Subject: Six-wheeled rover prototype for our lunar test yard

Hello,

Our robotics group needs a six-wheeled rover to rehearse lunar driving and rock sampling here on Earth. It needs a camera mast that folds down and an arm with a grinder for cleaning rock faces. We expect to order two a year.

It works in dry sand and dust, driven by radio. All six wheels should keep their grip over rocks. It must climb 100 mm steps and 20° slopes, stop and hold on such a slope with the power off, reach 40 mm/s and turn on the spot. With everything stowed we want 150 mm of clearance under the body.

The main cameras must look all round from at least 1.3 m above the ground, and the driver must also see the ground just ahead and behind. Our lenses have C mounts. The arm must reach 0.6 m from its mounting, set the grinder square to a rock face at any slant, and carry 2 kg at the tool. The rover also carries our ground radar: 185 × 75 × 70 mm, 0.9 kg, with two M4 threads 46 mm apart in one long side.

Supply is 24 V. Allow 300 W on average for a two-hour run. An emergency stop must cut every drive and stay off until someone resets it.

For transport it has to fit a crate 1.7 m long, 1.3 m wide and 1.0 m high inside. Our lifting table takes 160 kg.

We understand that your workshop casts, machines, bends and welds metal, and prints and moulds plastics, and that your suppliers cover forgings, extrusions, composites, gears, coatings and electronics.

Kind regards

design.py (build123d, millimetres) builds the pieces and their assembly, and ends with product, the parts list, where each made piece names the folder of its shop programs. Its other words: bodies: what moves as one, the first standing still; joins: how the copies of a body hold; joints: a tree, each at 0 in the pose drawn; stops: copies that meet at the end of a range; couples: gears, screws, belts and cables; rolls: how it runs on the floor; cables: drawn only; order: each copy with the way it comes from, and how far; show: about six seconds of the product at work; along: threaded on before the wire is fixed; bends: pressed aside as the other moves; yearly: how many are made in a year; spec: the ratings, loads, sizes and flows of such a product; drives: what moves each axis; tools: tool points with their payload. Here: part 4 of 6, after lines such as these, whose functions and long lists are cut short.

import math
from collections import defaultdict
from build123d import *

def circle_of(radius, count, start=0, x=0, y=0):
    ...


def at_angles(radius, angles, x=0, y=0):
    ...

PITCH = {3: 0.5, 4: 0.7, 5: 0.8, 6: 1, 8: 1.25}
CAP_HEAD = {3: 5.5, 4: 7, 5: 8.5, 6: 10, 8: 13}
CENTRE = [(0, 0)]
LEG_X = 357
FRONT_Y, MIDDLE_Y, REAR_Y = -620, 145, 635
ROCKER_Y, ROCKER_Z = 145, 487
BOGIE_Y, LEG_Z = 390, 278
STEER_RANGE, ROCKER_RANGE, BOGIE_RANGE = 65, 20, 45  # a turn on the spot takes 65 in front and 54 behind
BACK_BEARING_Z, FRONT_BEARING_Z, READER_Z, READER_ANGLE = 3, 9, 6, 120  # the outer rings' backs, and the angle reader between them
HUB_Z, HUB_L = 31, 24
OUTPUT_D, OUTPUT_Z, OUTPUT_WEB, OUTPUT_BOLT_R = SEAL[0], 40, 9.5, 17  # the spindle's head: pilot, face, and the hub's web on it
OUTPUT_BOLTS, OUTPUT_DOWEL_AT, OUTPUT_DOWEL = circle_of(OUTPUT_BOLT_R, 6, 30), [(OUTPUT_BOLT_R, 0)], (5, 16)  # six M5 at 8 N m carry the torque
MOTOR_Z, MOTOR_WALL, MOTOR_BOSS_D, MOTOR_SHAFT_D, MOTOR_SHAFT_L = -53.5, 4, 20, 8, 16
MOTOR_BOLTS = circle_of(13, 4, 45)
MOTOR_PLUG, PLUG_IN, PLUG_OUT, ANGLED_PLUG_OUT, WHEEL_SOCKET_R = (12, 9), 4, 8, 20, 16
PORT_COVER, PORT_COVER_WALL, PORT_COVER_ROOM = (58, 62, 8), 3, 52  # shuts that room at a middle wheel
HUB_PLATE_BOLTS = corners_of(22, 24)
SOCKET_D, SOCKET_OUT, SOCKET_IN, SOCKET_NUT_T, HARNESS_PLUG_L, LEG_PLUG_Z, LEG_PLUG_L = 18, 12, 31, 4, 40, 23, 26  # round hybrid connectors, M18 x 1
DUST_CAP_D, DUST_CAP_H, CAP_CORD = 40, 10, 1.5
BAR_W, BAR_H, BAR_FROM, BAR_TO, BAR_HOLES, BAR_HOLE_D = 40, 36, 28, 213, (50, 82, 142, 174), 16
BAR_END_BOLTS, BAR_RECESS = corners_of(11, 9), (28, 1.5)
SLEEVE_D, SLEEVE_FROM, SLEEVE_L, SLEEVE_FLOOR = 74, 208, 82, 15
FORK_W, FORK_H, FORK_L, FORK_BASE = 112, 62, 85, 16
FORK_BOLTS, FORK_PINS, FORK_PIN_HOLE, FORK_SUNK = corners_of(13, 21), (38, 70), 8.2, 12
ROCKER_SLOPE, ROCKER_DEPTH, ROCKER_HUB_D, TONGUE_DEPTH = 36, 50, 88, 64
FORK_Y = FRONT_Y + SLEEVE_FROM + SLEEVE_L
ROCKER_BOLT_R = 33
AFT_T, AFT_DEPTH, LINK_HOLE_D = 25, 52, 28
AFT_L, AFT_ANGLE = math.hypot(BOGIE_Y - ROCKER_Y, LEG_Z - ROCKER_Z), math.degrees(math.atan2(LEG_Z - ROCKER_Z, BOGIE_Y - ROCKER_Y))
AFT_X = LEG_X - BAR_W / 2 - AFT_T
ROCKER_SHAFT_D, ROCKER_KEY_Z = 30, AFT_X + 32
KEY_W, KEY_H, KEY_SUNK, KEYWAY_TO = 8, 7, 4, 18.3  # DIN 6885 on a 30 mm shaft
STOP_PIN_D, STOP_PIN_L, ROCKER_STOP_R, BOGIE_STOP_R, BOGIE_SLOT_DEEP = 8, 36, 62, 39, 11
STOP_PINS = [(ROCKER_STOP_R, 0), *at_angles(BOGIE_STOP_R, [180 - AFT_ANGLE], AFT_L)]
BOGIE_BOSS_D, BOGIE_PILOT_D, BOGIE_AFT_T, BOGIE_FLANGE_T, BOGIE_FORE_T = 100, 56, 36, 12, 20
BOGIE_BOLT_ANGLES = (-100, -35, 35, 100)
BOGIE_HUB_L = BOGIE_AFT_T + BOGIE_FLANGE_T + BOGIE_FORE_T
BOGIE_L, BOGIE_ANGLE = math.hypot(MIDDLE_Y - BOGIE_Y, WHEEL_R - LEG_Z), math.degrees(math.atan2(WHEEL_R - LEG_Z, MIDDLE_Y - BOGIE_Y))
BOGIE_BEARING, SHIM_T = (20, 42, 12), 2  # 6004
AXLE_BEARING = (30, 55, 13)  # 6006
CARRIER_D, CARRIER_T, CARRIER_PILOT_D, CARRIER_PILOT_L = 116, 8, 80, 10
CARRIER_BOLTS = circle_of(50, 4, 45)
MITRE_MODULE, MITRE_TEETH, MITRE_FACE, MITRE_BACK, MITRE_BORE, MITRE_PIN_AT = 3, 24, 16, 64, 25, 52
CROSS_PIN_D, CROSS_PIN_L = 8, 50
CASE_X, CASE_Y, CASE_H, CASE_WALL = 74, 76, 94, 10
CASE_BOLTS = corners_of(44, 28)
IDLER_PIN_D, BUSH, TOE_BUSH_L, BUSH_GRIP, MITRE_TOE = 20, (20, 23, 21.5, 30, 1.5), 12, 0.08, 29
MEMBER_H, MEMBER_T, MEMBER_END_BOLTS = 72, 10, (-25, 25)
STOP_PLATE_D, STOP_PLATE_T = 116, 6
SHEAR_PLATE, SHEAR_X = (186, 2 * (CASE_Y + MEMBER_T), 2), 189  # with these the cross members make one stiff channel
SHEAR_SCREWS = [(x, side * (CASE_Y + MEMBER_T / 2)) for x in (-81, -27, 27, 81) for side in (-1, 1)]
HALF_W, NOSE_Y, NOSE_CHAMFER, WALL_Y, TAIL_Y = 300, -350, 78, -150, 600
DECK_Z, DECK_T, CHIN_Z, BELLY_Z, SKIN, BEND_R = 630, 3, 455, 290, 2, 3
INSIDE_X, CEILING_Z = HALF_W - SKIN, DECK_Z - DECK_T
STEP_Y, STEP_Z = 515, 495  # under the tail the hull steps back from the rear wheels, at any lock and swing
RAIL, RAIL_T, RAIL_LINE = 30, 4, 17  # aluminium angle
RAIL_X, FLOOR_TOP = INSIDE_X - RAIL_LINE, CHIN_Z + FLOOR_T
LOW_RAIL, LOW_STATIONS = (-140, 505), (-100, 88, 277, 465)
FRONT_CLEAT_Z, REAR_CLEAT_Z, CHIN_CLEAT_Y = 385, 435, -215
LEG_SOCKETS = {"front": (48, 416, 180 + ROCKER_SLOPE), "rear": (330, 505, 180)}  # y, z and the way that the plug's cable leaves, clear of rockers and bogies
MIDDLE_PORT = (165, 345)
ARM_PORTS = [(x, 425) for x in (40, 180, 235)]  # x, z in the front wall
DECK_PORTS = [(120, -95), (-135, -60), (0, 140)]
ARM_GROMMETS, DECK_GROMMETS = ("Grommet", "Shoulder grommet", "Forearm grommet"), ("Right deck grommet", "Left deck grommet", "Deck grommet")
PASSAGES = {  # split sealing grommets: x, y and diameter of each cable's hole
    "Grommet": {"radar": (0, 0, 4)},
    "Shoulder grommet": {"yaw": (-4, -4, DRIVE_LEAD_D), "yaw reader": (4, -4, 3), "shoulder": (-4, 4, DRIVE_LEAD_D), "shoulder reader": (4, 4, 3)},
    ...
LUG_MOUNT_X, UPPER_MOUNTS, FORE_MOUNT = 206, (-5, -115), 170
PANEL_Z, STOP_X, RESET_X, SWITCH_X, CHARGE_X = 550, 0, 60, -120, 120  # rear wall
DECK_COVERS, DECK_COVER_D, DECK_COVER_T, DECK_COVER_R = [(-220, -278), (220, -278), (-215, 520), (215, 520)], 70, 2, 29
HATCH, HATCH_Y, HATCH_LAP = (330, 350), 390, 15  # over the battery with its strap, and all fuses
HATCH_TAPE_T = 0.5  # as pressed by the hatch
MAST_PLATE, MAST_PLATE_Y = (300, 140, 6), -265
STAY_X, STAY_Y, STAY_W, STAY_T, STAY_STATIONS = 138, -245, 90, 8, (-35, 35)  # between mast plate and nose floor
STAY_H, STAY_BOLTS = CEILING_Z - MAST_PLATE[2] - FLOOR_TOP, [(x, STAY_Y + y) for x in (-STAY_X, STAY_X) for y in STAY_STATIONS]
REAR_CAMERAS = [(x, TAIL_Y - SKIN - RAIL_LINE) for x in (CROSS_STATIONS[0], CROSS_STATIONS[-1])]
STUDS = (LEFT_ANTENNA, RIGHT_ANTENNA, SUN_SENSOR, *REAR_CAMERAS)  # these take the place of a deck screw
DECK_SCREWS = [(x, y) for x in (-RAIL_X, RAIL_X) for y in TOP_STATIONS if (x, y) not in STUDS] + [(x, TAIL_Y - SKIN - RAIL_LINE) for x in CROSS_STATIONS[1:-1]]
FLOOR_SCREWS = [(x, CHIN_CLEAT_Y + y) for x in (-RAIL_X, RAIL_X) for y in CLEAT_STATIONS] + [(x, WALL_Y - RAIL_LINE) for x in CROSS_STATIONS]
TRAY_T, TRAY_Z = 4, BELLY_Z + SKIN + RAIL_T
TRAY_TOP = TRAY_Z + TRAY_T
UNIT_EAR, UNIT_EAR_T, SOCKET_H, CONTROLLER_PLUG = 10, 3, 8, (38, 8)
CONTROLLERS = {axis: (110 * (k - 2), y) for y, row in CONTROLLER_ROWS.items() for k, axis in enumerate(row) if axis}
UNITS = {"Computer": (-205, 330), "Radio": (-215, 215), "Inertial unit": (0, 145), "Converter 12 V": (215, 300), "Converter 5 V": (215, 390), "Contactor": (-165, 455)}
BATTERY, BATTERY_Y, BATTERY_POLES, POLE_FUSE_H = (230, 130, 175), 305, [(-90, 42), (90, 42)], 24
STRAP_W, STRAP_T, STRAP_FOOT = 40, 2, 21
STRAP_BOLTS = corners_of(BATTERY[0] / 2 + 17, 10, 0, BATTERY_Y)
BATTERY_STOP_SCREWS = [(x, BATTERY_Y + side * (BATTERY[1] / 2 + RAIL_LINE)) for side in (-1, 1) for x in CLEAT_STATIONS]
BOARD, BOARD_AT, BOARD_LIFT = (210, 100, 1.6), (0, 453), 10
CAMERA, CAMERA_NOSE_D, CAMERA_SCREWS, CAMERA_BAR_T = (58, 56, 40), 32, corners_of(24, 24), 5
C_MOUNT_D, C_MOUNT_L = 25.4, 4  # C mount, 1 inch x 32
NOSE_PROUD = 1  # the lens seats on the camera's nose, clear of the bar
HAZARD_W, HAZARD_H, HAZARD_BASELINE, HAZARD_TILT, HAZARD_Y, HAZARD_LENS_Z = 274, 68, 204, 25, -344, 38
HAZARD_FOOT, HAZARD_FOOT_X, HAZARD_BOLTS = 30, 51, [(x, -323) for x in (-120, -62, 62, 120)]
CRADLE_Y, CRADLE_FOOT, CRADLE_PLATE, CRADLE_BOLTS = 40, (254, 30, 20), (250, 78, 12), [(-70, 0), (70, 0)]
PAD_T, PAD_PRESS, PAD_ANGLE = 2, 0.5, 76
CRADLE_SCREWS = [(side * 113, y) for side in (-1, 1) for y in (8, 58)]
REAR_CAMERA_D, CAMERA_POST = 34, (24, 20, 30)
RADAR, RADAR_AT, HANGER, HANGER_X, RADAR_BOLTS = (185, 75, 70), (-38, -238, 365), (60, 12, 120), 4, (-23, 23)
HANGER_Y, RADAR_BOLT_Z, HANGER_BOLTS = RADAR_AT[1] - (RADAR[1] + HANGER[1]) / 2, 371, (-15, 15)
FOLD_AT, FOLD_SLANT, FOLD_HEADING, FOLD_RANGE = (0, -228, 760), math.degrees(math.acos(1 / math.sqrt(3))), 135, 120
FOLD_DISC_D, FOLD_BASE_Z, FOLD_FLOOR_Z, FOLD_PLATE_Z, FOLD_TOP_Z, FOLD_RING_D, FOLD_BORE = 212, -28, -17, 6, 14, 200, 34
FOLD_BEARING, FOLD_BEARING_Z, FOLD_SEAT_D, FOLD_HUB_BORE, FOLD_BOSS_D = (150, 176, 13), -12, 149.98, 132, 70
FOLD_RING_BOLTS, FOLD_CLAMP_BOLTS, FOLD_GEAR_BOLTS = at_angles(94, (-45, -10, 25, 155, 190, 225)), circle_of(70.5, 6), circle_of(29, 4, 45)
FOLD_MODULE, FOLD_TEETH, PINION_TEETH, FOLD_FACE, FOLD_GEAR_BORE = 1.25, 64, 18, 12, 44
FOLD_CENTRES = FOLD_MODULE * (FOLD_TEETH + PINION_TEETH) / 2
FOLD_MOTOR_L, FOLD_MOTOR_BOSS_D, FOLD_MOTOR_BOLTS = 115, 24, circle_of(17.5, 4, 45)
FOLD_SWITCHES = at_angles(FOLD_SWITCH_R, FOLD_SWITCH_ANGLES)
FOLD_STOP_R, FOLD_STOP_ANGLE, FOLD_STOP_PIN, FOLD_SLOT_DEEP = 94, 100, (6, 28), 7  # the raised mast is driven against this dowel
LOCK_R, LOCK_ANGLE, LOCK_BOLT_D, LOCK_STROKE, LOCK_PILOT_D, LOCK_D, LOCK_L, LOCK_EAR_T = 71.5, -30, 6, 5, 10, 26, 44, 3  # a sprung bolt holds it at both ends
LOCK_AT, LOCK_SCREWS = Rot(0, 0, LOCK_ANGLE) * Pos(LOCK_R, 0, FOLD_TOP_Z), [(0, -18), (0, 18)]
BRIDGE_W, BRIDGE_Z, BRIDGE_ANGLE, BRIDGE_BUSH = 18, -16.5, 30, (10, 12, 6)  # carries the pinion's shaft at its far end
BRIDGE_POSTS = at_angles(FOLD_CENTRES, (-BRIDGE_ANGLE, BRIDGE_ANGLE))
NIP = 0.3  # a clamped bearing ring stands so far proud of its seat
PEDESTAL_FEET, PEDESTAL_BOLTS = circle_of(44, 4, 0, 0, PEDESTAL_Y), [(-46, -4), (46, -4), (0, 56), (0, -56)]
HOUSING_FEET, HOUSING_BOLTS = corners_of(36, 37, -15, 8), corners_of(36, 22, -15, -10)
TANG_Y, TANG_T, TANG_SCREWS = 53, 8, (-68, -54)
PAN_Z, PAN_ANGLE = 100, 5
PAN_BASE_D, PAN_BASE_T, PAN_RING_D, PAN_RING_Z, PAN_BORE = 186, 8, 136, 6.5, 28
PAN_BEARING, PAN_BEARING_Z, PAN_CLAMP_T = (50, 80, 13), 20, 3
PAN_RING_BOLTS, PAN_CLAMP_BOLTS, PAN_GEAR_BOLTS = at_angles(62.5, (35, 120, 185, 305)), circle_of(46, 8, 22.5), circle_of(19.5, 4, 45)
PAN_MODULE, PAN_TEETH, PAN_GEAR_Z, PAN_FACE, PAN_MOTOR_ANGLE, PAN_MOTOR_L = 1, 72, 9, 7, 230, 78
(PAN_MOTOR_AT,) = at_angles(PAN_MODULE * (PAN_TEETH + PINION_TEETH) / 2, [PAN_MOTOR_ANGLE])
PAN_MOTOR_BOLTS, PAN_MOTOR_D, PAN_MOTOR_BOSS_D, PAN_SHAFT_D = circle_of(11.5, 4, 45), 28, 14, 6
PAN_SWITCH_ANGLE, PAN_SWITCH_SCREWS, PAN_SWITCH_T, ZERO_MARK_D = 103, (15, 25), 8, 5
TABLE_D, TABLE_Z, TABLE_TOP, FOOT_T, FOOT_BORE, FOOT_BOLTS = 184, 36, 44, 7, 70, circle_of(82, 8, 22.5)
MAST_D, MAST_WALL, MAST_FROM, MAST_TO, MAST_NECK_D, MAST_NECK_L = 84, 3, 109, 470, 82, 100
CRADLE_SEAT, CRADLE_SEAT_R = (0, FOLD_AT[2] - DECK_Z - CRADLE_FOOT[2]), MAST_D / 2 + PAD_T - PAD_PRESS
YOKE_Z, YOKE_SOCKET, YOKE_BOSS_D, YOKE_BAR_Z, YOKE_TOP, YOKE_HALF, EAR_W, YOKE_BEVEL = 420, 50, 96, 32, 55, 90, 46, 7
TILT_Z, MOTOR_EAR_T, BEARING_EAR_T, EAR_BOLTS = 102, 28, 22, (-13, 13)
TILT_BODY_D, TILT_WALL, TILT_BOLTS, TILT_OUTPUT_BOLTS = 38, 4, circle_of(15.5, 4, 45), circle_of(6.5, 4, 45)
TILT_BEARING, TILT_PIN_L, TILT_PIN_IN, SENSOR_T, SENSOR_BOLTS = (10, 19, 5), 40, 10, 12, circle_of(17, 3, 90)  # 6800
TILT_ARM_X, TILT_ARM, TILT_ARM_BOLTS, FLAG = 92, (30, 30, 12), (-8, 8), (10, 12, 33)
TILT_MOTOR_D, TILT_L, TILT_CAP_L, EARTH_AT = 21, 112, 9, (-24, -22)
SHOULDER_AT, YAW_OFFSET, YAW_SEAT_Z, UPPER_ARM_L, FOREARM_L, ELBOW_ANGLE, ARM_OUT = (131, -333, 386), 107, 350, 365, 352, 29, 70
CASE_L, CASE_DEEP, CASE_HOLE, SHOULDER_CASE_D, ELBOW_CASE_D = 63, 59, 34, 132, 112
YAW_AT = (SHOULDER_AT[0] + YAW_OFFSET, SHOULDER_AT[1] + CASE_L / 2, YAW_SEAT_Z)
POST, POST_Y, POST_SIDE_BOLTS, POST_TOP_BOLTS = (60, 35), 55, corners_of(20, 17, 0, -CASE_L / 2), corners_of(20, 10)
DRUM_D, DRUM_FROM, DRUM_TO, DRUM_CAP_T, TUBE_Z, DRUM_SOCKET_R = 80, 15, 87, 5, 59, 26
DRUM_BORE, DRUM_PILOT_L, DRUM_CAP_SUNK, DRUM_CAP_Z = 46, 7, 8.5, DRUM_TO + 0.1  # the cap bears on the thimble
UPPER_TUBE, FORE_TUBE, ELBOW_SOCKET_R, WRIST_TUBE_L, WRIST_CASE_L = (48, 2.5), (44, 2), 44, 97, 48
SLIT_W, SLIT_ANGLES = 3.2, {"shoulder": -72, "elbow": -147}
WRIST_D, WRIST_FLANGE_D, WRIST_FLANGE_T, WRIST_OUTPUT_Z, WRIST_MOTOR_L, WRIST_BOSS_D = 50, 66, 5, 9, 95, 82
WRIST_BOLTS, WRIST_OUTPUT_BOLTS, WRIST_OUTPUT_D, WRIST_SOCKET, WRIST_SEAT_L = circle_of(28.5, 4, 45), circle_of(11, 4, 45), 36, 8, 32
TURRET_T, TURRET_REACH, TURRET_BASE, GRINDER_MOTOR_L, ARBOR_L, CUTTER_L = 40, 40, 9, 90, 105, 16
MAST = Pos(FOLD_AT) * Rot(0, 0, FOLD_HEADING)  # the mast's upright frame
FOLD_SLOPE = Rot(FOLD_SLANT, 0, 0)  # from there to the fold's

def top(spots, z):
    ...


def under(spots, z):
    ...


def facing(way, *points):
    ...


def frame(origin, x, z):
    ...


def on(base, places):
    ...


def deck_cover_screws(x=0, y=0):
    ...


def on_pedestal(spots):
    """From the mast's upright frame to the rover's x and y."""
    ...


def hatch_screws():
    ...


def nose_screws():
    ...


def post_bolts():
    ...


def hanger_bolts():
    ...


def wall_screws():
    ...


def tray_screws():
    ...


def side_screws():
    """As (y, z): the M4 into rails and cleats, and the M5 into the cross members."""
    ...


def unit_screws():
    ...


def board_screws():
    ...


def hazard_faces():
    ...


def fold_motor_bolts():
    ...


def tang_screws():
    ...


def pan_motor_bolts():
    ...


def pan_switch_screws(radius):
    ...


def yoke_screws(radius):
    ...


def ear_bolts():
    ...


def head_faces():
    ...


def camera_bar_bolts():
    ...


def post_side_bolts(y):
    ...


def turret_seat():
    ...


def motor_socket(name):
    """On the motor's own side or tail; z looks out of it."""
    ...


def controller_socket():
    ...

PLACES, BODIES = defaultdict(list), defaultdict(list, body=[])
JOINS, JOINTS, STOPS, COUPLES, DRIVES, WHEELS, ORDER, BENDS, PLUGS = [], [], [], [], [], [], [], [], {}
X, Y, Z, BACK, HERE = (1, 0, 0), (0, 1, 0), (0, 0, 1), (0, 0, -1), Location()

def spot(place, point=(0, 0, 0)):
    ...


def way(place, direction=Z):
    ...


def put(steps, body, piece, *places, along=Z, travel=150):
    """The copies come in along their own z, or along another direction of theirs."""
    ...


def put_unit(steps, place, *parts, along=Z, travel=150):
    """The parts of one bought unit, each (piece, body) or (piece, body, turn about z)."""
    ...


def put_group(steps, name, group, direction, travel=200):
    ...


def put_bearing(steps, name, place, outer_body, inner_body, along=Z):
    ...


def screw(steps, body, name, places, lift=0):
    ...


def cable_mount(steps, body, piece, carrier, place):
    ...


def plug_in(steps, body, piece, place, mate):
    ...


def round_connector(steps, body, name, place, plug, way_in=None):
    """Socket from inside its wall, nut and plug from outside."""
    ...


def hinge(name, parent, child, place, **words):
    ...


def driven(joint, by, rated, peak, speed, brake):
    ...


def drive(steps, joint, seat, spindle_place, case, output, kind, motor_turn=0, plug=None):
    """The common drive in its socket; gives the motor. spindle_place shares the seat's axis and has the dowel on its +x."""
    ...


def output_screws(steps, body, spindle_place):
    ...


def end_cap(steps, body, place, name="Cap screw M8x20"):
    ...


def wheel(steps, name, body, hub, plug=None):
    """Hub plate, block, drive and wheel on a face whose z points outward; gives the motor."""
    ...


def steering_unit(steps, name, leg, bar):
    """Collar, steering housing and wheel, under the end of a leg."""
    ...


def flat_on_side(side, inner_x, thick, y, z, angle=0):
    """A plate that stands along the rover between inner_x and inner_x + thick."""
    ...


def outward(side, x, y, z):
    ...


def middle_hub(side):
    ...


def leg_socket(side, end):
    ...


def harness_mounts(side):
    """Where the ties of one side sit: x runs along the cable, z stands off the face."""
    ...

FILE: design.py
def suspension(side, hand, stop_plate):
    rocker, bogie, steps, arms, leg = f"{hand} rocker", f"{hand} bogie", [], [], []
    out, inward, bogie_x = (side, 0, 0), (-side, 0, 0), AFT_X + AFT_T + SHIM_T
    aft, fore = flat_on_side(side, AFT_X, AFT_T, ROCKER_Y, ROCKER_Z, AFT_ANGLE), flat_on_side(side, AFT_X + AFT_T, BAR_W, ROCKER_Y, ROCKER_Z, ROCKER_SLOPE)
    pivot, across, mounts = outward(side, bogie_x, BOGIE_Y, LEG_Z), (0, 0, side), harness_mounts(side)

    aft_arm = put(steps, rocker, "Rocker aft", aft)
    stop_pins = [put(steps, rocker, "Stop pin", outward(side, x, *spot(aft, at)[1:])) for x, at in zip((AFT_X + AFT_T - STOP_PIN_L, AFT_X), STOP_PINS)]
    JOINS.extend([pin, aft_arm, "press"] for pin in stop_pins)
    cable_mount(steps, rocker, "Harness mount", aft_arm, mounts["Rocker aft"])
    put(steps, rocker, "Rocker fore", fore, along=across)
    screw(steps, rocker, "Cap screw M8x60", facing(out, *[(side * (AFT_X + AFT_T + BAR_W), *spot(fore, at)[1:]) for at in circle_of(ROCKER_BOLT_R, 6, 30)]))
    put(steps, rocker, "Bogie pin", pivot * Pos(0, 0, -AFT_T - SHIM_T), along=BACK)
    put(steps, rocker, "Shim ring", pivot * Pos(0, 0, -SHIM_T))

    put(arms, bogie, "Bogie hub", pivot)
    put_bearing(arms, "Bogie bearing", pivot, bogie, rocker, BACK)
    put(arms, rocker, "Bogie spacer", pivot)
    put_bearing(arms, "Bogie bearing", pivot * Pos(0, 0, BOGIE_HUB_L - BOGIE_BEARING[2]), bogie, rocker)
    slotted = put(arms, bogie, "Bogie aft", flat_on_side(side, bogie_x, BOGIE_AFT_T, BOGIE_Y, LEG_Z), along=(0, 0, -side))
    middle_arm = put(arms, bogie, "Bogie fore", flat_on_side(side, bogie_x + BOGIE_HUB_L - BOGIE_FORE_T, BOGIE_FORE_T, BOGIE_Y, LEG_Z, BOGIE_ANGLE), along=across)
    screw(arms, bogie, "Cap screw M8x50", on(pivot, top(at_angles(BOGIE_STOP_R, BOGIE_BOLT_ANGLES), BOGIE_HUB_L)))
    motor = wheel(arms, f"middle {hand}", bogie, middle_hub(side))
    plug_in(arms, bogie, "Motor plug", PLUGS[f"middle {hand} wheel"], motor)
    cover, port = [], middle_hub(side) * Pos(0, 0, -BOGIE_FORE_T) * Rot(0, 180, 0)
    plate = put(cover, bogie, "Port cover", port)
    JOINS.append([put(cover, bogie, "Harness grommet", port * Pos(0, -WHEEL_SOCKET_R, PORT_COVER[2]), travel=30), plate, "snap"])
    put_group(arms, f"{hand} port cover", cover, inward, 40)
    screw(arms, bogie, "Cap screw M5x16", on(port, top(HUB_PLATE_BOLTS, PORT_COVER[2])))
    cable_mount(arms, bogie, "Harness mount", middle_arm, mounts["Bogie fore"])
    cable_mount(arms, bogie, "Harness mount", slotted, mounts["Bogie aft"])
    steering_unit(arms, f"rear {hand}", bogie, slotted)
    put_group(steps, bogie, arms, out, 300)
    put(steps, rocker, "Shim ring", pivot * Pos(0, 0, BOGIE_HUB_L))
    end_cap(steps, rocker, pivot * Pos(0, 0, BOGIE_HUB_L + SHIM_T))

    bar = Pos(side * LEG_X, FRONT_Y, LEG_Z)
    sleeve, fork = bar * Pos(0, SLEEVE_FROM) * Rot(-90, 0, 0), Pos(side * LEG_X, FORK_Y, LEG_Z)
    leg_bar = put(leg, rocker, "Leg bar", bar)
    cable_mount(leg, rocker, "Harness mount", leg_bar, mounts["Leg bar"])
    put(leg, rocker, "Leg sleeve", sleeve)
    screw(leg, rocker, "Cap screw M6x20", on(sleeve, top(BAR_END_BOLTS, SLEEVE_FLOOR)))
    put(leg, rocker, "Leg fork", fork, along=Y)
    screw(leg, rocker, "Cap screw M6x25", on(fork, facing(Y, *[(x, FORK_BASE - 2, z) for x, z in FORK_BOLTS])))
    steering_unit(leg, f"front {hand}", rocker, leg_bar)
    put_group(steps, f"{hand} leg", leg, (0, -1, 0))
    screw(steps, rocker, "Cap screw M8x100", on(fork, facing(out, *[(side * (FORK_W / 2 - FORK_SUNK), y, 0) for y in FORK_PINS])))
    put(steps, rocker, "Lock nut", *on(fork, facing(inward, *[(side * (FORK_SUNK - FORK_W / 2), y, 0) for y in FORK_PINS])), travel=30)

    put_group(ORDER, rocker, steps, out, 400)
    end_cap(ORDER, rocker, outward(side, LEG_X + BAR_W / 2, ROCKER_Y, ROCKER_Z))
    hinge(bogie, rocker, bogie, Pos(pivot.position) * Rot(0, 90, 0), range=[-BOGIE_RANGE, BOGIE_RANGE], holds_by="load")  # bogies and rockers swing freely, and the ground sets them
    for joint, reach, pair in ((rocker, ROCKER_RANGE, [stop_pins[0], stop_plate]), (bogie, BOGIE_RANGE, [stop_pins[1], slotted])):
        STOPS.extend({"joint": joint, "at": at, "between": pair} for at in (-reach, reach))


def grommets(steps, body, names, panel, places):
    JOINS.extend([put(steps, body, name, place, travel=30), panel, "snap"] for name, place in zip(names, places))


def wall_ports():
    return [frame((x, WALL_Y, z), X, (0, -1, 0)) for x, z in ARM_PORTS]


def equipment_tray():
    steps, level = [], Pos(0, 0, TRAY_TOP)
    put(steps, "body", "Tray", Pos(0, 0, TRAY_Z))
    places = top(CONTROLLERS.values(), TRAY_TOP)
    controllers = put(steps, "body", "Servo controller", *places)
    plugs = put(steps, "body", "Controller plug", *[place * controller_socket() for place in places], travel=30)
    JOINS.extend([plug, controller, "press"] for plug, controller in zip(plugs, controllers))  # latching plugs
    for unit, at in UNITS.items():
        put(steps, "body", unit, level * Pos(at))
    screw(steps, "body", "Cap screw M4x8", top(unit_screws(), TRAY_TOP + UNIT_EAR_T))
    put(steps, "body", "Cleat", *[frame((0, BATTERY_Y + side * BATTERY[1] / 2, TRAY_TOP), (0, side, 0), (side, 0, 0)) for side in (-1, 1)], along=Y)
    screw(steps, "body", "Button screw M4x8", under(BATTERY_STOP_SCREWS, TRAY_Z))
    put(steps, "body", "Standoff", *top(board_screws(), TRAY_TOP))
    screw(steps, "body", "Button screw M3x8", under(board_screws(), TRAY_Z))
    put(steps, "body", "Power board", level * Pos(*BOARD_AT, BOARD_LIFT))
    screw(steps, "body", "Button screw M3x6", top(board_screws(), TRAY_TOP + BOARD_LIFT + BOARD[2]))
    put(steps, "body", "Battery", level * Pos(0, BATTERY_Y), travel=250)
    put(steps, "body", "Pole fuse", level * Pos(0, BATTERY_Y) * Pos(*BATTERY_POLES[0], BATTERY[2] + SOCKET_H), travel=30)
    put(steps, "body", "Battery strap", level * Pos(0, BATTERY_Y), travel=250)
    screw(steps, "body", "Button screw M4x8", top(STRAP_BOLTS, TRAY_TOP + STRAP_T))
    return steps


def differential():
    steps, centre, gears = [], Pos(0, ROCKER_Y, ROCKER_Z), {}
    put(steps, "body", "Differential case", centre)
    for side, name in ((-1, "front idler"), (1, "rear idler")):
        idler, axis = [], centre * frame((0, 0, 0), X, (0, side, 0)) * Rot(0, 0, 180 / MITRE_TEETH)
        gears[name] = put(idler, name, "Idler gear", axis)
        JOINS.append([put(idler, name, "Flanged bush", axis * Pos(0, 0, MITRE_BACK)), gears[name], "press"])
        JOINS.append([put(idler, name, "Toe bush", axis * Pos(0, 0, MITRE_TOE), along=BACK), gears[name], "press"])
        put_group(steps, name, idler, Z)
        hinge(name, "body", name, centre * Rot(-90, 0, 0))
    put(steps, "body", "Idler pin", centre * Rot(-90, 0, 0), travel=200)
    for side, hand in ((-1, "left"), (1, "right")):
        gears[hand] = put(steps, f"{hand} rocker", "Side gear", outward(side, 0, ROCKER_Y, ROCKER_Z))
        bearing_carrier(steps, f"{hand} inner carrier", outward(side, CASE_X, ROCKER_Y, ROCKER_Z) * Rot(180, 0, 0), f"{hand} rocker")
    for side in (-1, 1):
        member = centre * frame((0, side * CASE_Y, 0), (-side, 0, 0), (0, side, 0))
        put(steps, "body", "Cross member", member)
        screw(steps, "body", "Cap screw M6x20", on(member, top(CASE_BOLTS, MEMBER_T)))
    plates = on(centre, top([(-SHEAR_X, 0), (SHEAR_X, 0)], MEMBER_H / 2))
    put(steps, "body", "Shear plate", *plates)
    screw(steps, "body", "Button screw M4x8", [place for plate in plates for place in on(plate, top(SHEAR_SCREWS, SHEAR_PLATE[2]))])
    COUPLES.extend([{"follows": "front idler", "drive": "right rocker", "ratio": 1, "between": [gears["front idler"], gears["right"]]},
                    {"follows": "rear idler", "drive": "right rocker", "ratio": -1, "between": [gears["rear idler"], gears["right"]]},
                    {"follows": "left rocker", "drive": "front idler", "ratio": -1, "between": [gears["left"], gears["front idler"]]}])
    return steps, gears


def bearing_carrier(steps, name, place, shaft_body):
    group = []
    put(group, "body", "Bearing carrier", place)
    put_bearing(group, "Axle bearing", place * Pos(0, 0, CARRIER_PILOT_L - AXLE_BEARING[2]), "body", shaft_body)
    put_group(steps, name, group, way(place, BACK), 100)
    screw(steps, "body", "Cap screw M6x16", on(place, under(CARRIER_BOLTS, -CARRIER_T)))


def hull():
    """Builds the open body; gives the two stop plates."""
    floor, steps, stop_plates = BELLY_Z + SKIN, ORDER, {}
    front, chin, rear = wall_screws()
    pan = put(steps, "body", "Hull pan", HERE)
    put(steps, "body", "Low rail", frame((INSIDE_X, 0, floor), (-1, 0, 0), Y), frame((-INSIDE_X, sum(LOW_RAIL), floor), X, (0, -1, 0)), along=Y, travel=400)
    put_group(steps, "tray", equipment_tray(), Z, 400)
    screw(steps, "body", "Button screw M4x10", under(tray_screws(), BELLY_Z))
    for y, z, inward in ((WALL_Y + SKIN, FRONT_CLEAT_Z, 1), (STEP_Y - SKIN, REAR_CLEAT_Z, -1)):
        put(steps, "body", "Cleat", *[frame((side * INSIDE_X, y, z), (-side, 0, 0), (0, 0, -side * inward)) for side in (-1, 1)], along=Y, travel=60)
    put(steps, "body", "Cross rail", frame((0, TAIL_Y - SKIN, CEILING_Z), BACK, (-1, 0, 0)), frame((0, WALL_Y, FLOOR_TOP), Z, X), along=Y, travel=60)
    screw(steps, "body", "Button screw M4x8", front + chin + rear)
    grommets(steps, "body", ARM_GROMMETS, pan, wall_ports())
    for name, x, parts in (("Stop button", STOP_X, ("body", "head")), ("Reset button", RESET_X, ("body", "cap")), ("Main switch", SWITCH_X, ("body", "knob")), ("Charge socket", CHARGE_X, ("body",))):
        place = frame((x, TAIL_Y, PANEL_Z), X, Y)
        put_unit(steps, place, *[(f"{name} {part}", "body") for part in parts], travel=60)
        for part in ("nut", "contacts")[:len(parts)]:
            put(steps, "body", f"{name} {part}", place, along=BACK, travel=60)

    group, gears = differential()
    put_group(steps, "differential", group, Z, 300)
    for side, hand in ((-1, "left"), (1, "right")):
        panel, rocker, axle = [], f"{hand} rocker", outward(side, 0, ROCKER_Y, ROCKER_Z)
        wall = put(panel, "body", "Side panel", flat_on_side(side, INSIDE_X, SKIN, 0, 0))
        stop_plates[hand] = put(panel, "body", "Stop plate", flat_on_side(side, HALF_W, STOP_PLATE_T, ROCKER_Y, ROCKER_Z), along=(0, 0, side))
        bearing_carrier(panel, f"{hand} outer carrier", axle * Pos(0, 0, INSIDE_X), rocker)
        grommets(panel, "body", ["Middle relief"], wall, [outward(side, HALF_W, *MIDDLE_PORT)])
        for end in LEG_SOCKETS:
            round_connector(panel, "body", "Leg socket", leg_socket(side, end), "Leg plug")
        put(panel, "body", "Top rail", frame((side * INSIDE_X, 0, CEILING_Z), BACK if side > 0 else X, Y), along=Y if side > 0 else X, travel=60)
        put_group(steps, f"{hand} side", panel, (side, 0, 0))
        for name, spots in zip(("Button screw M4x8", "Button screw M5x12"), side_screws()):
            screw(steps, "body", name, [outward(side, HALF_W, *at) for at in spots])
        shaft = put(steps, rocker, "Rocker shaft", axle, travel=400)
        put(steps, rocker, "Rocker key", axle * frame((ROCKER_SHAFT_D / 2 - KEY_SUNK, 0, ROCKER_KEY_Z), Z, X), travel=30)
        JOINS.append([put(steps, rocker, "Cross pin", Pos(side * MITRE_PIN_AT, ROCKER_Y, ROCKER_Z + CROSS_PIN_L / 2)), gears[hand], "press"])
        hinge(rocker, "body", rocker, Pos(0, ROCKER_Y, ROCKER_Z) * Rot(0, 90, 0), range=[-ROCKER_RANGE, ROCKER_RANGE], holds_by="load")

    chin = []
    put(chin, "body", "Nose floor", Pos(0, 0, CHIN_Z))
    put(chin, "body", "Cleat", *[frame((side * INSIDE_X, CHIN_CLEAT_Y, FLOOR_TOP), (-side, 0, 0), (0, side, 0)) for side in (-1, 1)], along=Y)
    screw(chin, "body", "Sunk screw M4x10", under([at for at in FLOOR_SCREWS if at[1] < WALL_Y - RAIL], CHIN_Z))
    put(chin, "body", "Mast stay", *[frame((x - STAY_T / 2, STAY_Y, FLOOR_TOP), Y, X) for x in (-STAY_X, STAY_X)], along=Y)
    screw(chin, "body", "Sunk screw M4x16", under(STAY_BOLTS, CHIN_Z))
    put(chin, "body", "Radar hanger", Pos(HANGER_X, HANGER_Y, CHIN_Z), along=BACK)
    screw(chin, "body", "Cap screw M5x16", top(hanger_bolts(), FLOOR_TOP))
    put(chin, "body", "Radar", Pos(RADAR_AT), along=Y)
    screw(chin, "body", "Cap screw M4x16", facing((0, -1, 0), *[(HANGER_X + x, HANGER_Y - HANGER[1] / 2 + 4, RADAR_BOLT_Z) for x in RADAR_BOLTS]))
    put_group(steps, "chin", chin, (0, -1, 0), 250)
    screw(steps, "body", "Sunk screw M4x10", under([at for at in FLOOR_SCREWS if at[1] > WALL_Y - RAIL], CHIN_Z))
    put(steps, "body", "Nose", HERE, along=(0, -1, 0), travel=250)
    screw(steps, "body", "Button screw M4x8", nose_screws())
    return stop_plates


def flanged_unit(steps, joint, place, name, case):
    by = put_unit(steps, place, (name, case), (f"{name} output", joint))
    screw(steps, case, "Sunk screw M3x12", on(place, top(WRIST_BOLTS, WRIST_FLANGE_T)))
    PLUGS[joint] = place * motor_socket(name)
    plug_in(steps, case, "Motor plug", PLUGS[joint], by[0])
    return by


def turret_bracket(steps, body, place):
    put(steps, body, "Turret bracket", place)
    put(steps, body, "Cap screw M4x16", *on(place, top(WRIST_OUTPUT_BOLTS, TURRET_BASE)), travel=100)
    return place * turret_seat()


YAW = Pos(YAW_AT)
SHOULDER = frame(SHOULDER_AT, X, (0, -1, 0))
ELBOW = SHOULDER * Pos(-UPPER_ARM_L, 0) * Rot(0, 0, -ELBOW_ANGLE)
WRIST = frame(spot(ELBOW, (FOREARM_L, 0, -CASE_L / 2 - WRIST_TUBE_L - WRIST_CASE_L + WRIST_SOCKET)), (-1, 0, 0), Y)
TURRET = WRIST * Pos(0, 0, WRIST_OUTPUT_Z) * turret_seat()
GRINDER = TURRET * Pos(0, 0, WRIST_OUTPUT_Z) * Rot(0, 0, 90) * turret_seat() * Rot(0, 0, 180)


def arm():
    steps, shoulder, upper, fore = [], [], [], []
    put(steps, "body", "Yaw can", YAW)
    put(steps, "body", "Arm post", YAW, along=Y)
    screw(steps, "body", "Cap screw M6x35", on(YAW, post_side_bolts(POST_Y + POST[1] - 10)))
    motor = drive(steps, "yaw", YAW * Rot(0, 0, READER_ANGLE), YAW * Rot(0, 0, 180), "body", "shoulder", "arm", 90 - READER_ANGLE)
    plug_in(steps, "body", "Motor plug", PLUGS["yaw"], motor)
    case = put(shoulder, "shoulder", "Shoulder case", SHOULDER)
    cable_mount(shoulder, "shoulder", "Lug mount", case, frame((LUG_MOUNT_X, SHOULDER_AT[1], YAW_SEAT_Z + HUB_Z + HUB_L / 2), Z, (0, -1, 0)))
    motor = drive(shoulder, "shoulder", SHOULDER * Rot(0, 0, READER_ANGLE), SHOULDER, "shoulder", "upper arm", "arm", -READER_ANGLE)
    plug_in(shoulder, "shoulder", "Motor plug", PLUGS["shoulder"], motor)
    put_group(steps, "shoulder", shoulder, Z)
    output_screws(steps, "shoulder", YAW * Rot(0, 0, 180))
    end_cap(steps, "shoulder", YAW * Pos(0, 0, HUB_Z + HUB_L), "Cap screw M8x30")

    hubs = {"shoulder": SHOULDER * Rot(0, 0, 180), "elbow": SHOULDER * Pos(-UPPER_ARM_L, 0)}
    pipe = put(upper, "upper arm", "Upper arm tube", hubs["elbow"] * frame((DRUM_SOCKET_R, 0, TUBE_Z), Y, X))
    JOINS.extend([put(upper, "upper arm", "Arm hub", hub, along=(-1, 0, 0)), pipe, "weld"] for hub in hubs.values())  # TIG; both links' seats are machined after welding
    for x in UPPER_MOUNTS:
        cable_mount(upper, "upper arm", "Upper mount", pipe, frame((x, SHOULDER_AT[1] - TUBE_Z + UPPER_TUBE[0] / 2, SHOULDER_AT[2]), X, Y))
    put_group(steps, "upper arm", upper, way(SHOULDER))

    pipe = put(fore, "forearm", "Forearm tube", ELBOW * frame((ELBOW_SOCKET_R, 0, -CASE_L / 2), BACK, X))
    JOINS.append([put(fore, "forearm", "Elbow case", ELBOW, along=(-1, 0, 0)), pipe, "weld"])
    stub = put(fore, "forearm", "Wrist tube", ELBOW * frame((FOREARM_L, 0, -CASE_L / 2 - WRIST_TUBE_L), (-1, 0, 0), Z), along=BACK)
    JOINS.extend([[stub, pipe, "weld"], [put(fore, "forearm", "Wrist case", WRIST), stub, "weld"]])
    cable_mount(fore, "forearm", "Forearm mount", pipe, ELBOW * frame((FORE_MOUNT, 0, -(CASE_L + FORE_TUBE[0]) / 2), X, BACK))
    motor = drive(fore, "elbow", ELBOW * Rot(0, 0, READER_ANGLE), hubs["elbow"] * Rot(0, 0, 180), "forearm", "upper arm", "arm", -READER_ANGLE)
    plug_in(fore, "forearm", "Motor plug", PLUGS["elbow"], motor)
    driven("wrist", flanged_unit(fore, "wrist", WRIST, "Wrist actuator", "forearm"), 8, 18, 10, True)
    turret_bracket(fore, "wrist", WRIST * Pos(0, 0, WRIST_OUTPUT_Z))
    driven("turret", flanged_unit(fore, "turret", TURRET, "Wrist actuator", "wrist"), 8, 18, 10, True)
    turret_bracket(fore, "turret", TURRET * Pos(0, 0, WRIST_OUTPUT_Z) * Rot(0, 0, 90))
    driven("grinder", flanged_unit(fore, "grinder", GRINDER, "Grinder motor", "turret"), 0.3, 0.6, 9000, True)
    arbor = GRINDER * Pos(0, 0, WRIST_OUTPUT_Z)
    put(fore, "grinder", "Grinder arbor", arbor)
    screw(fore, "grinder", "Set screw M5x6", on(arbor, facing(X, (10, 0, 9))))
    put(fore, "grinder", "Cup wheel", arbor * Pos(0, 0, ARBOR_L))
    screw(fore, "grinder", "Cap screw M8x16", [arbor], ARBOR_L + 4)
    put_group(steps, "forearm", fore, way(SHOULDER, BACK), 300)
    for name, hub in hubs.items():
        cap = Pos(hub.position) * frame((0, 0, 0), X, (0, -1, 0)) * Pos(0, 0, DRUM_CAP_Z) * Rot(0, 0, SLIT_ANGLES[name])
        output_screws(steps, "upper arm", hub * Rot(0, 0, 180))
        put(steps, "upper arm", "Hub thimble", hub * Pos(0, 0, OUTPUT_Z + OUTPUT_WEB))
        put(steps, "upper arm", "Hub cap", cap)
        screw(steps, "upper arm", "Cap screw M8x55", [cap], DRUM_CAP_T - DRUM_CAP_SUNK)

    put_group(ORDER, "arm", steps, BACK, 100)
    screw(ORDER, "body", "Cap screw M6x16", top(post_bolts(), FLOOR_TOP))
    unstowed = {"yaw": ARM_OUT}  # the arm first swings out from under the nose
    hinge("yaw", "body", "shoulder", YAW, range=[0, 160])  # past 100 the shoulder is raised, to clear the front leg
    hinge("shoulder", "shoulder", "upper arm", SHOULDER, range=[-80, 60], after={**unstowed, "elbow": ELBOW_ANGLE - 180})
    hinge("elbow", "upper arm", "forearm", ELBOW, range=[-270, 0], after=unstowed)
    hinge("wrist", "forearm", "wrist", WRIST, range=[-90, 90], after=unstowed)
    hinge("turret", "wrist", "turret", TURRET, range=[-170, 170], after=unstowed)
    hinge("grinder", "turret", "grinder", GRINDER)


FOLD = MAST * FOLD_SLOPE
PAN = MAST * Pos(0, 0, PAN_Z)
YOKE = Pos(PAN.position) * Pos(0, 0, YOKE_Z) * Rot(0, 0, PAN_ANGLE)
HEAD = YOKE * Pos(0, 0, TILT_Z + TILT_ARM[1])
HAZARD = Pos(0, HAZARD_Y, DECK_Z)


def cameras(steps, body, faces, lens_name):
    for face in faces:
        camera = put(steps, body, "Camera", face, along=BACK)
        JOINS.append([put(steps, body, "Camera plug", face, along=Y), camera, "press"])  # a latching plug
        screw(steps, body, "Button screw M3x10", on(face, top(CAMERA_SCREWS, 0)))
        put(steps, body, lens_name, face * Pos(0, 0, NOSE_PROUD))


def head():
    steps, left, right, idler = [], [], [], []
    sides = [YOKE * frame((side * YOKE_HALF, 0, TILT_Z), (0, side, 0), (side, 0, 0)) for side in (-1, 1)]
    yoke = put(steps, "pan", "Yoke", YOKE)
    grommets(steps, "pan", ["Yoke grommet"], yoke, [YOKE * Pos(0, 0, YOKE_TOP)])
    put(left, "pan", "Motor ear", sides[0])
    actuator = sides[0] * Pos(0, 0, -TILT_WALL)
    by = put_unit(left, actuator, ("Tilt actuator", "pan"), ("Tilt actuator output", "head"), along=BACK)
    driven("tilt", by, 5, 11, 4, True)
    screw(left, "pan", "Sunk screw M3x10", on(sides[0], top(TILT_BOLTS, 0)))
    PLUGS["tilt"] = actuator * motor_socket("Tilt actuator")
    plug_in(left, "pan", "Tilt plug", PLUGS["tilt"], by[0])
    put(right, "pan", "Bearing ear", sides[1])
    put_bearing(right, "Tilt bearing", sides[1] * Pos(0, 0, -TILT_BEARING[2]), "pan", "head")
    sensor = sides[1] * Pos(0, 0, -BEARING_EAR_T) * Rot(0, 180, 0)
    _, rotor = put_unit(right, sensor, ("Tilt sensor", "pan"), ("Tilt sensor rotor", "head"))
    screw(right, "pan", "Button screw M3x20", on(sensor, top(SENSOR_BOLTS, SENSOR_T)))
    screw(steps, "pan", "Button screw M3x6", on(YOKE, top([EARTH_AT], YOKE_TOP)))
    put_group(steps, "motor ear", left, Z)
    put_group(steps, "bearing ear", right, Z)
    screw(steps, "pan", "Cap screw M5x25", on(YOKE, under(ear_bolts(), YOKE_BAR_Z + 8)))
    arms = [side * Pos(0, 0, TILT_ARM_X - YOKE_HALF) for side in sides]
    feet = [arm * frame((0, -TILT_ARM[0] / 2, TILT_ARM[2] / 2), Z, Y) for arm in arms]
    put(steps, "head", "Tilt drive arm", arms[0])
    screw(steps, "head", "Cap screw M3x20", on(arms[0], top(TILT_OUTPUT_BOLTS, TILT_ARM[2])))
    screw(steps, "head", "Button screw M3x6", on(feet[0], under(CENTRE, 0)))
    idler_arm = put(idler, "head", "Tilt idler arm", arms[1])
    pin = put(idler, "head", "Tilt pin", sides[1] * Pos(0, 0, TILT_PIN_IN - TILT_PIN_L), along=BACK)
    put_group(steps, "tilt idler", idler, way(sides[1]), 60)
    JOINS.extend([[pin, idler_arm, "press"], [rotor, pin, "glue"]])  # the pin slides into bearing and sensor, with retaining compound
    put(steps, "head", "Tilt flag", feet[1], along=BACK)
    screw(steps, "head", "Cap screw M3x25", on(feet[1], under(CENTRE, -20)))
    put(steps, "head", "Camera bar", HEAD)
    screw(steps, "head", "Sunk screw M4x12", on(HEAD, top(camera_bar_bolts(), CAMERA_BAR_T)))
    cameras(steps, "head", on(HEAD, head_faces()), "Mast lens")
    hinge("tilt", "pan", "head", sides[1], range=[-60, 60])
    return steps, yoke


def pinion_motor(steps, joint, name, face, turn, body, length, width):
    """A gear motor whose face looks along z; gives its two parts and the pinion's place."""
    rotor = f"{joint} pinion"
    by = put_unit(steps, face, (f"{name} motor", body), (f"{name} motor shaft", rotor, turn), along=BACK)
    PLUGS[joint] = face * motor_socket(f"{name} motor")
    plug_in(steps, body, "Motor plug", PLUGS[joint], by[0])
    hinge(rotor, body, rotor, face)
    return by, face * Rot(0, 0, turn) * Pos(0, 0, length - width)


def pan_unit():
    steps, bearing, table = [], [], []
    put(steps, "fold", "Pan base", PAN)
    by, pinion_at = pinion_motor(steps, "pan", "Pan", PAN * Pos(PAN_MOTOR_AT), PAN_MOTOR_ANGLE + 180 / PINION_TEETH, "fold", PAN_GEAR_Z + PAN_FACE, PAN_FACE)
    screw(steps, "fold", "Sunk screw M3x12", on(PAN, top(pan_motor_bolts(), PAN_RING_Z)))
    small = put(steps, "pan pinion", "Pan pinion", pinion_at)
    JOINS.append([small, by[1], "glue"])  # the key carries the torque; retaining compound keeps it on
    put(steps, "fold", "Latch tang", Pos(PAN.position) * Pos(0, TANG_Y) * Rot(90, 0, 0), along=(0, -1, 0))
    screw(steps, "fold", "Sunk screw M3x12", on(PAN, top(tang_screws(), PAN_BASE_T)))
    put(steps, "fold", "Fold housing", MAST, along=BACK)
    screw(steps, "fold", "Sunk screw M5x16", on(PAN, top(HOUSING_BOLTS, PAN_RING_Z)))
    pan_ring = put(bearing, "fold", "Pan ring", PAN)
    JOINS.append([put(bearing, "fold", "Pan felt", PAN * Pos(0, 0, TABLE_Z - 1), travel=30), pan_ring, "glue"])
    put_bearing(bearing, "Pan bearing", PAN * Pos(0, 0, PAN_BEARING_Z), "fold", "pan", BACK)
    put(bearing, "fold", "Pan clamp", PAN, along=BACK)
    screw(bearing, "fold", "Sunk screw M3x10", on(PAN, under(PAN_CLAMP_BOLTS, PAN_BEARING_Z - PAN_CLAMP_T)))
    put(bearing, "fold", "Pan switch", PAN * Rot(0, 0, PAN_SWITCH_ANGLE), along=X)
    screw(bearing, "fold", "Button screw M3x12", on(PAN, pan_switch_screws(PAN_RING_D / 2 + PAN_SWITCH_T)))
    plate = put(table, "pan", "Pan table", PAN)
    JOINS.append([put(table, "pan", "Pan code ring", PAN, along=BACK), plate, "glue"])
    put_group(bearing, "pan table", table, Z)
    big = put(bearing, "pan", "Pan gear", PAN, along=BACK)
    screw(bearing, "pan", "Cap screw M4x25", on(PAN, top(PAN_GEAR_BOLTS, TABLE_TOP - 4)))
    put_group(steps, "pan bearing", bearing, Z)
    screw(steps, "fold", "Sunk screw M4x16", on(PAN, under(PAN_RING_BOLTS, 0)))
    hinge("pan", "fold", "pan", PAN, range=[-180 - PAN_ANGLE, 180 - PAN_ANGLE])
    COUPLES.append({"follows": "pan pinion", "drive": "pan", "ratio": -PAN_TEETH / PINION_TEETH, "between": [small, big]})
    driven("pan", by, 5, 8, 10, True)
    return steps

def mast():
    steps, upper, outer, bridge = [], [], [], []
    put(steps, "body", "Pedestal", MAST)
    base = put(steps, "body", "Fold base", FOLD)
    JOINS.append([put(steps, "body", "Fold felt", FOLD * Pos(0, 0, FOLD_FLOOR_Z), travel=40), base, "glue"])
    screw(steps, "body", "Sunk screw M6x20", on(FOLD, top(PEDESTAL_BOLTS, FOLD_FLOOR_Z)))
    put(steps, "body", "End switch", *on(FOLD, under(FOLD_SWITCHES, FOLD_FLOOR_Z + 1)), travel=40)
    gear_z = FOLD_BEARING_Z + 2
    big = put(steps, "body", "Fold gear", FOLD * Pos(0, 0, gear_z))
    screw(steps, "body", "Cap screw M4x16", on(FOLD, top(FOLD_GEAR_BOLTS, gear_z + FOLD_FACE - 4)))
    fold_ring = put(outer, "fold", "Fold ring", FOLD)
    stop = put(outer, "fold", "Fold stop pin", FOLD * Pos(*at_angles(FOLD_STOP_R, [FOLD_STOP_ANGLE])[0], FOLD_PLATE_Z - NIP - FOLD_STOP_PIN[1]), along=BACK, travel=40)
    JOINS.append([stop, fold_ring, "press"])
    put_group(steps, "fold ring", outer, way(FOLD), 150)
    put_bearing(steps, "Fold bearing", FOLD * Pos(0, 0, FOLD_BEARING_Z), "fold", "body")
    put(steps, "body", "Fold clamp", FOLD)
    screw(steps, "body", "Sunk screw M4x16", on(FOLD, top(FOLD_CLAMP_BOLTS, FOLD_PLATE_Z - 1)))
    put(upper, "fold", "Fold plate", FOLD)
    by, pinion_at = pinion_motor(upper, "fold", "Fold", FOLD * Pos(FOLD_CENTRES, 0, FOLD_TOP_Z) * Rot(180, 0, 0), 180 / PINION_TEETH, "fold", FOLD_TOP_Z - gear_z, FOLD_FACE)
    screw(upper, "fold", "Sunk screw M4x16", on(FOLD, under(fold_motor_bolts(), FOLD_PLATE_Z)))
    small = put(upper, "fold pinion", "Fold pinion", pinion_at)
    JOINS.append([small, by[1], "glue"])
    strap = put(bridge, "fold", "Pinion bridge", FOLD)
    JOINS.append([put(bridge, "fold", "Bridge bush", FOLD * Pos(FOLD_CENTRES, 0, BRIDGE_Z), along=BACK, travel=30), strap, "press"])
    put_group(upper, "pinion bridge", bridge, way(FOLD, BACK), 60)
    screw(upper, "fold", "Cap screw M5x25", on(FOLD, under(BRIDGE_POSTS, BRIDGE_Z + 5.5)))
    lock = put_unit(upper, FOLD * LOCK_AT, ("Fold lock", "fold"), ("Fold lock bolt", "fold lock"), travel=40)
    screw(upper, "fold", "Cap screw M4x10", on(FOLD * LOCK_AT, top(LOCK_SCREWS, LOCK_EAR_T)))
    put_group(upper, "pan unit", pan_unit(), way(FOLD), 250)
    screw(upper, "fold", "Sunk screw M5x16", on(FOLD, under(HOUSING_FEET, FOLD_PLATE_Z)))
    put_group(steps, "fold", upper, way(FOLD))
    screw(steps, "fold", "Cap screw M4x16", on(FOLD, top(FOLD_RING_BOLTS, FOLD_TOP_Z)))
    hinge("fold", "body", "fold", FOLD, range=[-FOLD_RANGE, 0], after={"pan": 90 - PAN_ANGLE, "fold lock": LOCK_STROKE})
    JOINTS.append({"name": "fold lock", "type": "slide", "on": "fold", "moves": "fold lock", "at": spot(FOLD * LOCK_AT), "axis": way(FOLD), "range": [0, LOCK_STROKE]})
    STOPS.extend({"joint": joint, "at": at, "between": pair} for joint, end, pair in (("fold", -FOLD_RANGE, [stop, base]), ("fold lock", LOCK_STROKE, lock[::-1])) for at in (0, end))
    driven("fold lock", lock, 10, 20, 50, False)
    COUPLES.append({"follows": "fold pinion", "drive": "fold", "ratio": -FOLD_TEETH / PINION_TEETH, "between": [small, big]})
    driven("fold", by, 50, 75, 3, True)

    foot = put(steps, "pan", "Mast foot", PAN)
    screw(steps, "pan", "Button screw M5x16", on(PAN, top(FOOT_BOLTS, TABLE_TOP + FOOT_T)))
    pipe = put(steps, "pan", "Mast tube", PAN * Pos(0, 0, MAST_FROM))
    group, yoke = head()
    put_group(steps, "head", group, Z)
    screw(steps, "pan", "Set screw M5x6", on(YOKE, yoke_screws(MAST_NECK_D / 2 + 6)))
    JOINS.extend([[pipe, foot, "glue"], [yoke, pipe, "glue"]])  # epoxy
    return steps


def deck():
    steps, cradle = [], Pos(0, CRADLE_Y, DECK_Z)
    plate = put(steps, "body", "Deck", Pos(0, 0, CEILING_Z))
    put(steps, "body", "Mast plate", Pos(0, 0, CEILING_Z - MAST_PLATE[2]), along=BACK)
    grommets(steps, "body", DECK_GROMMETS, plate, top(DECK_PORTS, DECK_Z))
    put(steps, "body", "Deck cover", *top(DECK_COVERS, DECK_Z))
    screw(steps, "body", "Sunk screw M3x6", top([at for cover in DECK_COVERS for at in deck_cover_screws(*cover)], DECK_Z + DECK_COVER_T))
    put(steps, "body", "Hazard bracket", HAZARD)
    screw(steps, "body", "Sunk screw M4x12", top(HAZARD_BOLTS, DECK_Z + CAMERA_BAR_T))
    cameras(steps, "body", on(HAZARD, hazard_faces()), "Hazard lens")
    put(steps, "body", "Cradle foot", cradle)
    upright = cradle * Pos(0, 0, CRADLE_FOOT[2]) * Rot(90, 0, 0)
    seat = put(steps, "body", "Cradle plate", upright, along=Y)
    screw(steps, "body", "Button screw M3x8", on(upright, top(CRADLE_SCREWS, CRADLE_PLATE[2] / 2)))
    pad = put(steps, "body", "Cradle pad", upright * Pos(CRADLE_SEAT) * Rot(0, 0, -90 - PAD_ANGLE / 2), along=(*at_angles(1, [180 + PAD_ANGLE / 2])[0], 0), travel=30)
    JOINS.append([pad, seat, "glue"])
    BENDS.append([pad, "Mast tube-1"])
    screw(steps, "body", "Cap screw M5x35", on(cradle, under(CRADLE_BOLTS, -DECK_T)))
    put_group(steps, "mast", mast(), Z, 300)
    screw(steps, "body", "Cap screw M6x20", under(on_pedestal(PEDESTAL_FEET), CEILING_Z - MAST_PLATE[2]))
    put_group(ORDER, "deck", steps, Z)
    screw(ORDER, "body", "Sunk screw M4x8", top(DECK_SCREWS, DECK_Z))
    screw(ORDER, "body", "Sunk screw M4x16", top(STAY_BOLTS, DECK_Z))
    JOINS.append([put(ORDER, "body", "Hatch tape", Pos(0, HATCH_Y, DECK_Z), travel=30), plate, "glue"])
    put(ORDER, "body", "Hatch", Pos(0, HATCH_Y, DECK_Z + HATCH_TAPE_T))
    screw(ORDER, "body", "Sunk screw M3x6", top(hatch_screws(), DECK_Z + HATCH_TAPE_T + DECK_COVER_T))
    for name, at in zip(("Left antenna", "Right antenna", "Sun sensor"), STUDS):
        put(ORDER, "body", name, Pos(*at, DECK_Z))
    put(ORDER, "body", "Camera post", *top(REAR_CAMERAS, DECK_Z))
    put(ORDER, "body", "Rear camera", *top(REAR_CAMERAS, DECK_Z + CAMERA_POST[2]))


STOP_PLATES = hull()
arm()
suspension(-1, "left", STOP_PLATES["left"])
suspension(1, "right", STOP_PLATES["right"])
deck()


def copies(name, piece):
    return [place * piece for place in PLACES[name]]


# What each piece is made of, or bought as
ALUMINIUM, SHEET, STEEL, SHAFT_STEEL = "aluminium 6061-T6", "aluminium 5052-H32", "steel C45", "alloy steel 42CrMo4"  # the last from quenched and tempered bar
BLACK, GREY, BRIGHT = "black anodised", "#9a9ca0 paint", "aluminium"
MADE = {
    (ALUMINIUM, BLACK): ["Drive housing", "Wheel drum", "Wheel disc", "Hub block", "Hub plate", "Port cover", "Junction box", "Steering collar", "Leg bar", "Leg sleeve", "Leg fork", "Rocker fore",
                         "Rocker aft", "Bogie aft", "Bogie fore", "Bogie hub", "Fold ring", "Pan ring", "Cradle plate", "Tilt flag"],
    (ALUMINIUM, GREY): ["Steering head", "Steering pan", "Mirrored steering pan", "Radar hanger", "Camera bar", "Yaw can", "Arm post", "Shoulder case", "Hub cap", "Turret bracket"],
    (ALUMINIUM, BRIGHT): ["Motor plate", "Bearing carrier", "Differential case", "Cross member", "Mast plate", "Nose floor", "Top rail", "Low rail", "Cross rail", "Cleat", "Tray",
                          "Cradle foot", "Camera post", "Pedestal", "Fold base", "Fold clamp", "Fold plate", "Fold housing", "Latch tang", "Pan base", "Pan clamp", "Pan table", "Mast foot",
                          "Mast tube", "Yoke", "Motor ear", "Bearing ear", "Tilt drive arm", "Tilt idler arm", "Arm hub", "Upper arm tube", "Elbow case", "Forearm tube", "Wrist tube",
                          "Wrist case", "Arm drive housing", "Hub thimble", "Mast stay", "Pinion bridge"],
    (SHEET, GREY): ["Deck", "Deck cover", "Hatch", "Nose", "Hull pan", "Side panel", "Hazard bracket"],
    (SHEET, "#e4e0b4 paint"): ["Steering cover"],
    (SHEET, BRIGHT): ["Battery strap", "Shear plate"],
    (SHEET, BLACK): ["Junction lid"],
    (STEEL, "blackened steel"): ["Bearing retainer", "Cup washer", "Bogie spacer", "Stop plate", "Grinder arbor"],
    (SHAFT_STEEL, "blackened steel"): ["Drive spindle", "End cap", "Bogie pin", "Rocker shaft", "Idler pin", "Fold gear", "Fold pinion", "Pan gear", "Pan pinion"],
    ("acetal (POM)", "white plastic"): ["Dust cap"],
    ("FR4", "green plastic"): ["Power board"],
}
FOLDERS = {"Arm drive housing": "drive_housing"}


def threads(places, d, depth, male=False, pitch=None):
    return [{"male": male, "d": d, "pitch": pitch or PITCH[d], "from": spot(place), "to": spot(place, (0, 0, -depth))} for place in places]


def bought(name, material, finish, grams, tapped_holes=None, **words):
    return {"bought": name, "material": material, "finish": finish, "grams": grams, **({"threads": tapped_holes} if tapped_holes else {}), **words}


def unit_of(name, material, **parts):
    """The parts of one bought unit: piece=(finish, grams, threads)."""
    return {piece.replace("_", " "): bought(name, material, *facts) for piece, facts in parts.items()}


def bearing_of(piece, name, outer_grams, inner_grams):
    return {f"{piece} {part} ring": bought(name, "bearing steel", "ground steel", grams) for part, grams in (("outer", outer_grams), ("inner", inner_grams))}


STANDARDS = {"Cap": "ISO4762", "Button": "ISO7380", "Sunk": "ISO10642", "Set": "ISO4026"}
DRIVE_MOTOR_THREADS, SHAFT_END_THREAD = threads(top(MOTOR_BOLTS, 0), 3, 10), threads(top(CENTRE, MOTOR_SHAFT_L), 4, 10)
DECK_STUD, LENS_THREAD = threads([HERE], 4, DECK_T + 6, True), threads([HERE], C_MOUNT_D, C_MOUNT_L, True, 0.794)
PANEL_THREAD = {d: threads([HERE], d, 13, True, pitch) for d, pitch in ((22, 1.5), (20, 1))}
PANEL_NUT = {d: threads([Pos(0, 0, -SKIN)], d, 5, False, pitch) for d, pitch in ((22, 1.5), (20, 1))}
SOCKET_THREAD, COUPLING_THREAD = [threads([Pos(0, 0, SOCKET_OUT)], SOCKET_D, length, male, 1) for length, male in ((SOCKET_OUT + SKIN, True), (SOCKET_OUT - SOCKET_NUT_T - 1, False))]
BOUGHT = {
    **{name: {"bought": f"{STANDARDS[name.split()[0]]} {name.split()[-1]}", "finish": "stainless steel" if name[0] in "BS" else "blackened steel"} for name in PLACES if " screw M" in name},
    "Lock nut": {"bought": "ISO7040 M8", "finish": "blackened steel"},
    "Cap ring": {"bought": f"ORING {CAP_HEAD[8]}x{CAP_CORD}"},
    "Stop pin": bought("hardened dowel pin 8 m6 x 36, steel, DIN 6325", "steel", "ground steel", 14),
    "Cross pin": bought("slotted spring pin ISO 8752 8 x 50, heavy duty, 42.76 kN", "spring steel", "oiled spring steel", 11.18),
    "Collar pin": bought("slotted spring pin ISO 8752 5 x 20, heavy duty, 17.54 kN", "spring steel", "oiled spring steel", 1.82),
    "Tilt pin": {"bought": f"ISO2338 {TILT_BEARING[0]}x{TILT_PIN_L}"},
    "Drive dowel": {"bought": "ISO2338 {}x{}".format(*OUTPUT_DOWEL)},
    "Fold stop pin": {"bought": "ISO2338 {}x{}".format(*FOLD_STOP_PIN)},
    "Rocker key": bought("parallel key DIN6885 A 8 x 7 x 50, steel C45", "steel", "steel", 21),
    "Shim ring": bought("shim ring 20 x 28 x 2, steel, DIN 988", "steel", "steel", 4.7),
    "Standoff": bought("hexagon standoff M3 x 10, female-female, 5.5 across flats, brass", "brass", "brass", 1.8, threads([Pos(0, 0, BOARD_LIFT), Rot(180, 0, 0)], 3, BOARD_LIFT / 2)),
    "Lip seal": bought("rotary shaft seal 45 x 55 x 6, type A, nbr", "rubber", "black rubber", 8),
    **{name: bought(f"split sealing grommet, hole 25, for {len(cables)} cables", "rubber", "black rubber" if name in ARM_GROMMETS else "light grey rubber", 4) for name, cables in PASSAGES.items()},
    "Middle relief": bought("split strain relief grommet, hole 20, for an 8 mm cable and 2 mm sheet", "rubber", "black rubber", 2.4),
    **{f"{where} mount": bought("bonded cable tie mount 20 x 14, with a 4.8 mm tie", "pa6", "black plastic", 1.2) for where in ("Harness", "Lug", "Upper", "Forearm")},
    "Harness grommet": bought("split strain relief grommet, hole 16, for an 8 mm cable and a 3 mm wall", "rubber", "black rubber", 1.4),
    "Lead grommet": bought("split sealing grommet, hole 8, for a 4 mm cable and 2 mm sheet", "rubber", "black rubber", 0.4),
    "Cradle pad": bought("self-adhesive rubber strip 12 x 2", "rubber", "black rubber", 1.6),
    "Hatch tape": bought("self-adhesive foam rubber tape 15 x 1", "rubber", "black rubber", 2.6),
    "Motor felt": bought("needle felt ring 32 x 44 x 3, polyamide", "pa6 felt", "light grey cloth", 0.6),
    "Fold felt": bought("needle felt ring 200 x 210 x 5, polyamide", "pa6 felt", "light grey cloth", 4.8),
    "Pan felt": bought("needle felt ring 110 x 134 x 1, polyamide", "pa6 felt", "light grey cloth", 1.4),
    "Bridge bush": bought("wrapped plain bush 10 x 12 x 6, steel backed, PTFE lined", "steel", "steel", 1.5),
    "Flanged bush": bought("flanged plain bush 20 x 23 x 21.5, flange 30, plastic", "filled pa6 with solid lubricant", "dark grey plastic", 3.8),
    "Toe bush": bought("plain bush 20 x 23 x 12, plastic", "filled pa6 with solid lubricant", "dark grey plastic", 1.8),
    "Side gear": bought("mitre gear, module 3, 24 teeth, hardened steel, bore 25 with cross hole", "steel", "blackened steel", 540),
    "Idler gear": bought("mitre gear, module 3, 24 teeth, hardened steel, bore 23", "steel", "blackened steel", 570),
    **bearing_of("Drive bearing", "taper roller bearing 32907, 35 x 55 x 14, 37 kN static, greased", 42, 78),
    **bearing_of("Axle bearing", "sealed ball bearing 6006-2RS, 30 x 55 x 13", 78, 38),
    **bearing_of("Fold bearing", "thin section bearing 150 x 176 x 13, four-point, 23 kN", 270, 194),
    **bearing_of("Pan bearing", "crossed roller bearing 50 x 80 x 13, split outer ring, 20.9 kN", 157, 113),
    **{f"{piece} {part} ring": {"bought": name} for piece, name in (("Bogie bearing", "BEARING 6004"), ("Tilt bearing", "BEARING 6800")) for part in ("outer", "inner")},
    **unit_of("strain wave reducer, high-torque cup component set 20, 100 to 1, 52 N m, 107 peak, input bore 8 with flat", "alloy steel", Circular_spline=("grey steel", 130), Flexspline=("bright steel", 56), Wave_generator=("bright steel", 84)),
    **unit_of("flat brushless gear motor 24 V 50 W, 15 to 1, with Hall sensors, encoder, 0.1 N m power-off brake and side socket", "steel",
              Flat_motor=("black paint", 365, DRIVE_MOTOR_THREADS), Flat_motor_shaft=("steel", 9, SHAFT_END_THREAD)),
    **unit_of("flat brushless gear motor 24 V 50 W, 15 to 1, with Hall sensors, encoder and 0.1 N m power-off brake", "steel",
              Wheel_motor=("black paint", 365, DRIVE_MOTOR_THREADS), Wheel_motor_shaft=("steel", 9, SHAFT_END_THREAD)),
    **unit_of("brushless gear motor 32 mm, 24 V 50 W, 66 to 1, with encoder and power-off brake", "steel", Arm_motor=(GREY, 440, DRIVE_MOTOR_THREADS), Arm_motor_shaft=("steel", 9, SHAFT_END_THREAD)),
    **unit_of("brushless planetary gear motor 42 mm, 24 V 25 W, 15 N m, with encoder and power-off brake", "steel",
              Fold_motor=("steel", 780, threads(top(FOLD_MOTOR_BOLTS, 0), 4, 10)), Fold_motor_shaft=("steel", 34)),
    **unit_of("solenoid locking bolt 6 mm, 24 V 6 W, stroke 5, sprung shut, with position switch", "steel", Fold_lock=("zinc steel", 120), Fold_lock_bolt=("ground steel", 14)),
    **unit_of("brushless planetary gear motor 28 mm, 24 V 10 W, 1.5 N m, with encoder and power-off brake", "steel", Pan_motor=("steel", 230, threads(top(PAN_MOTOR_BOLTS, 0), 3, 10)), Pan_motor_shaft=("steel", 8)),
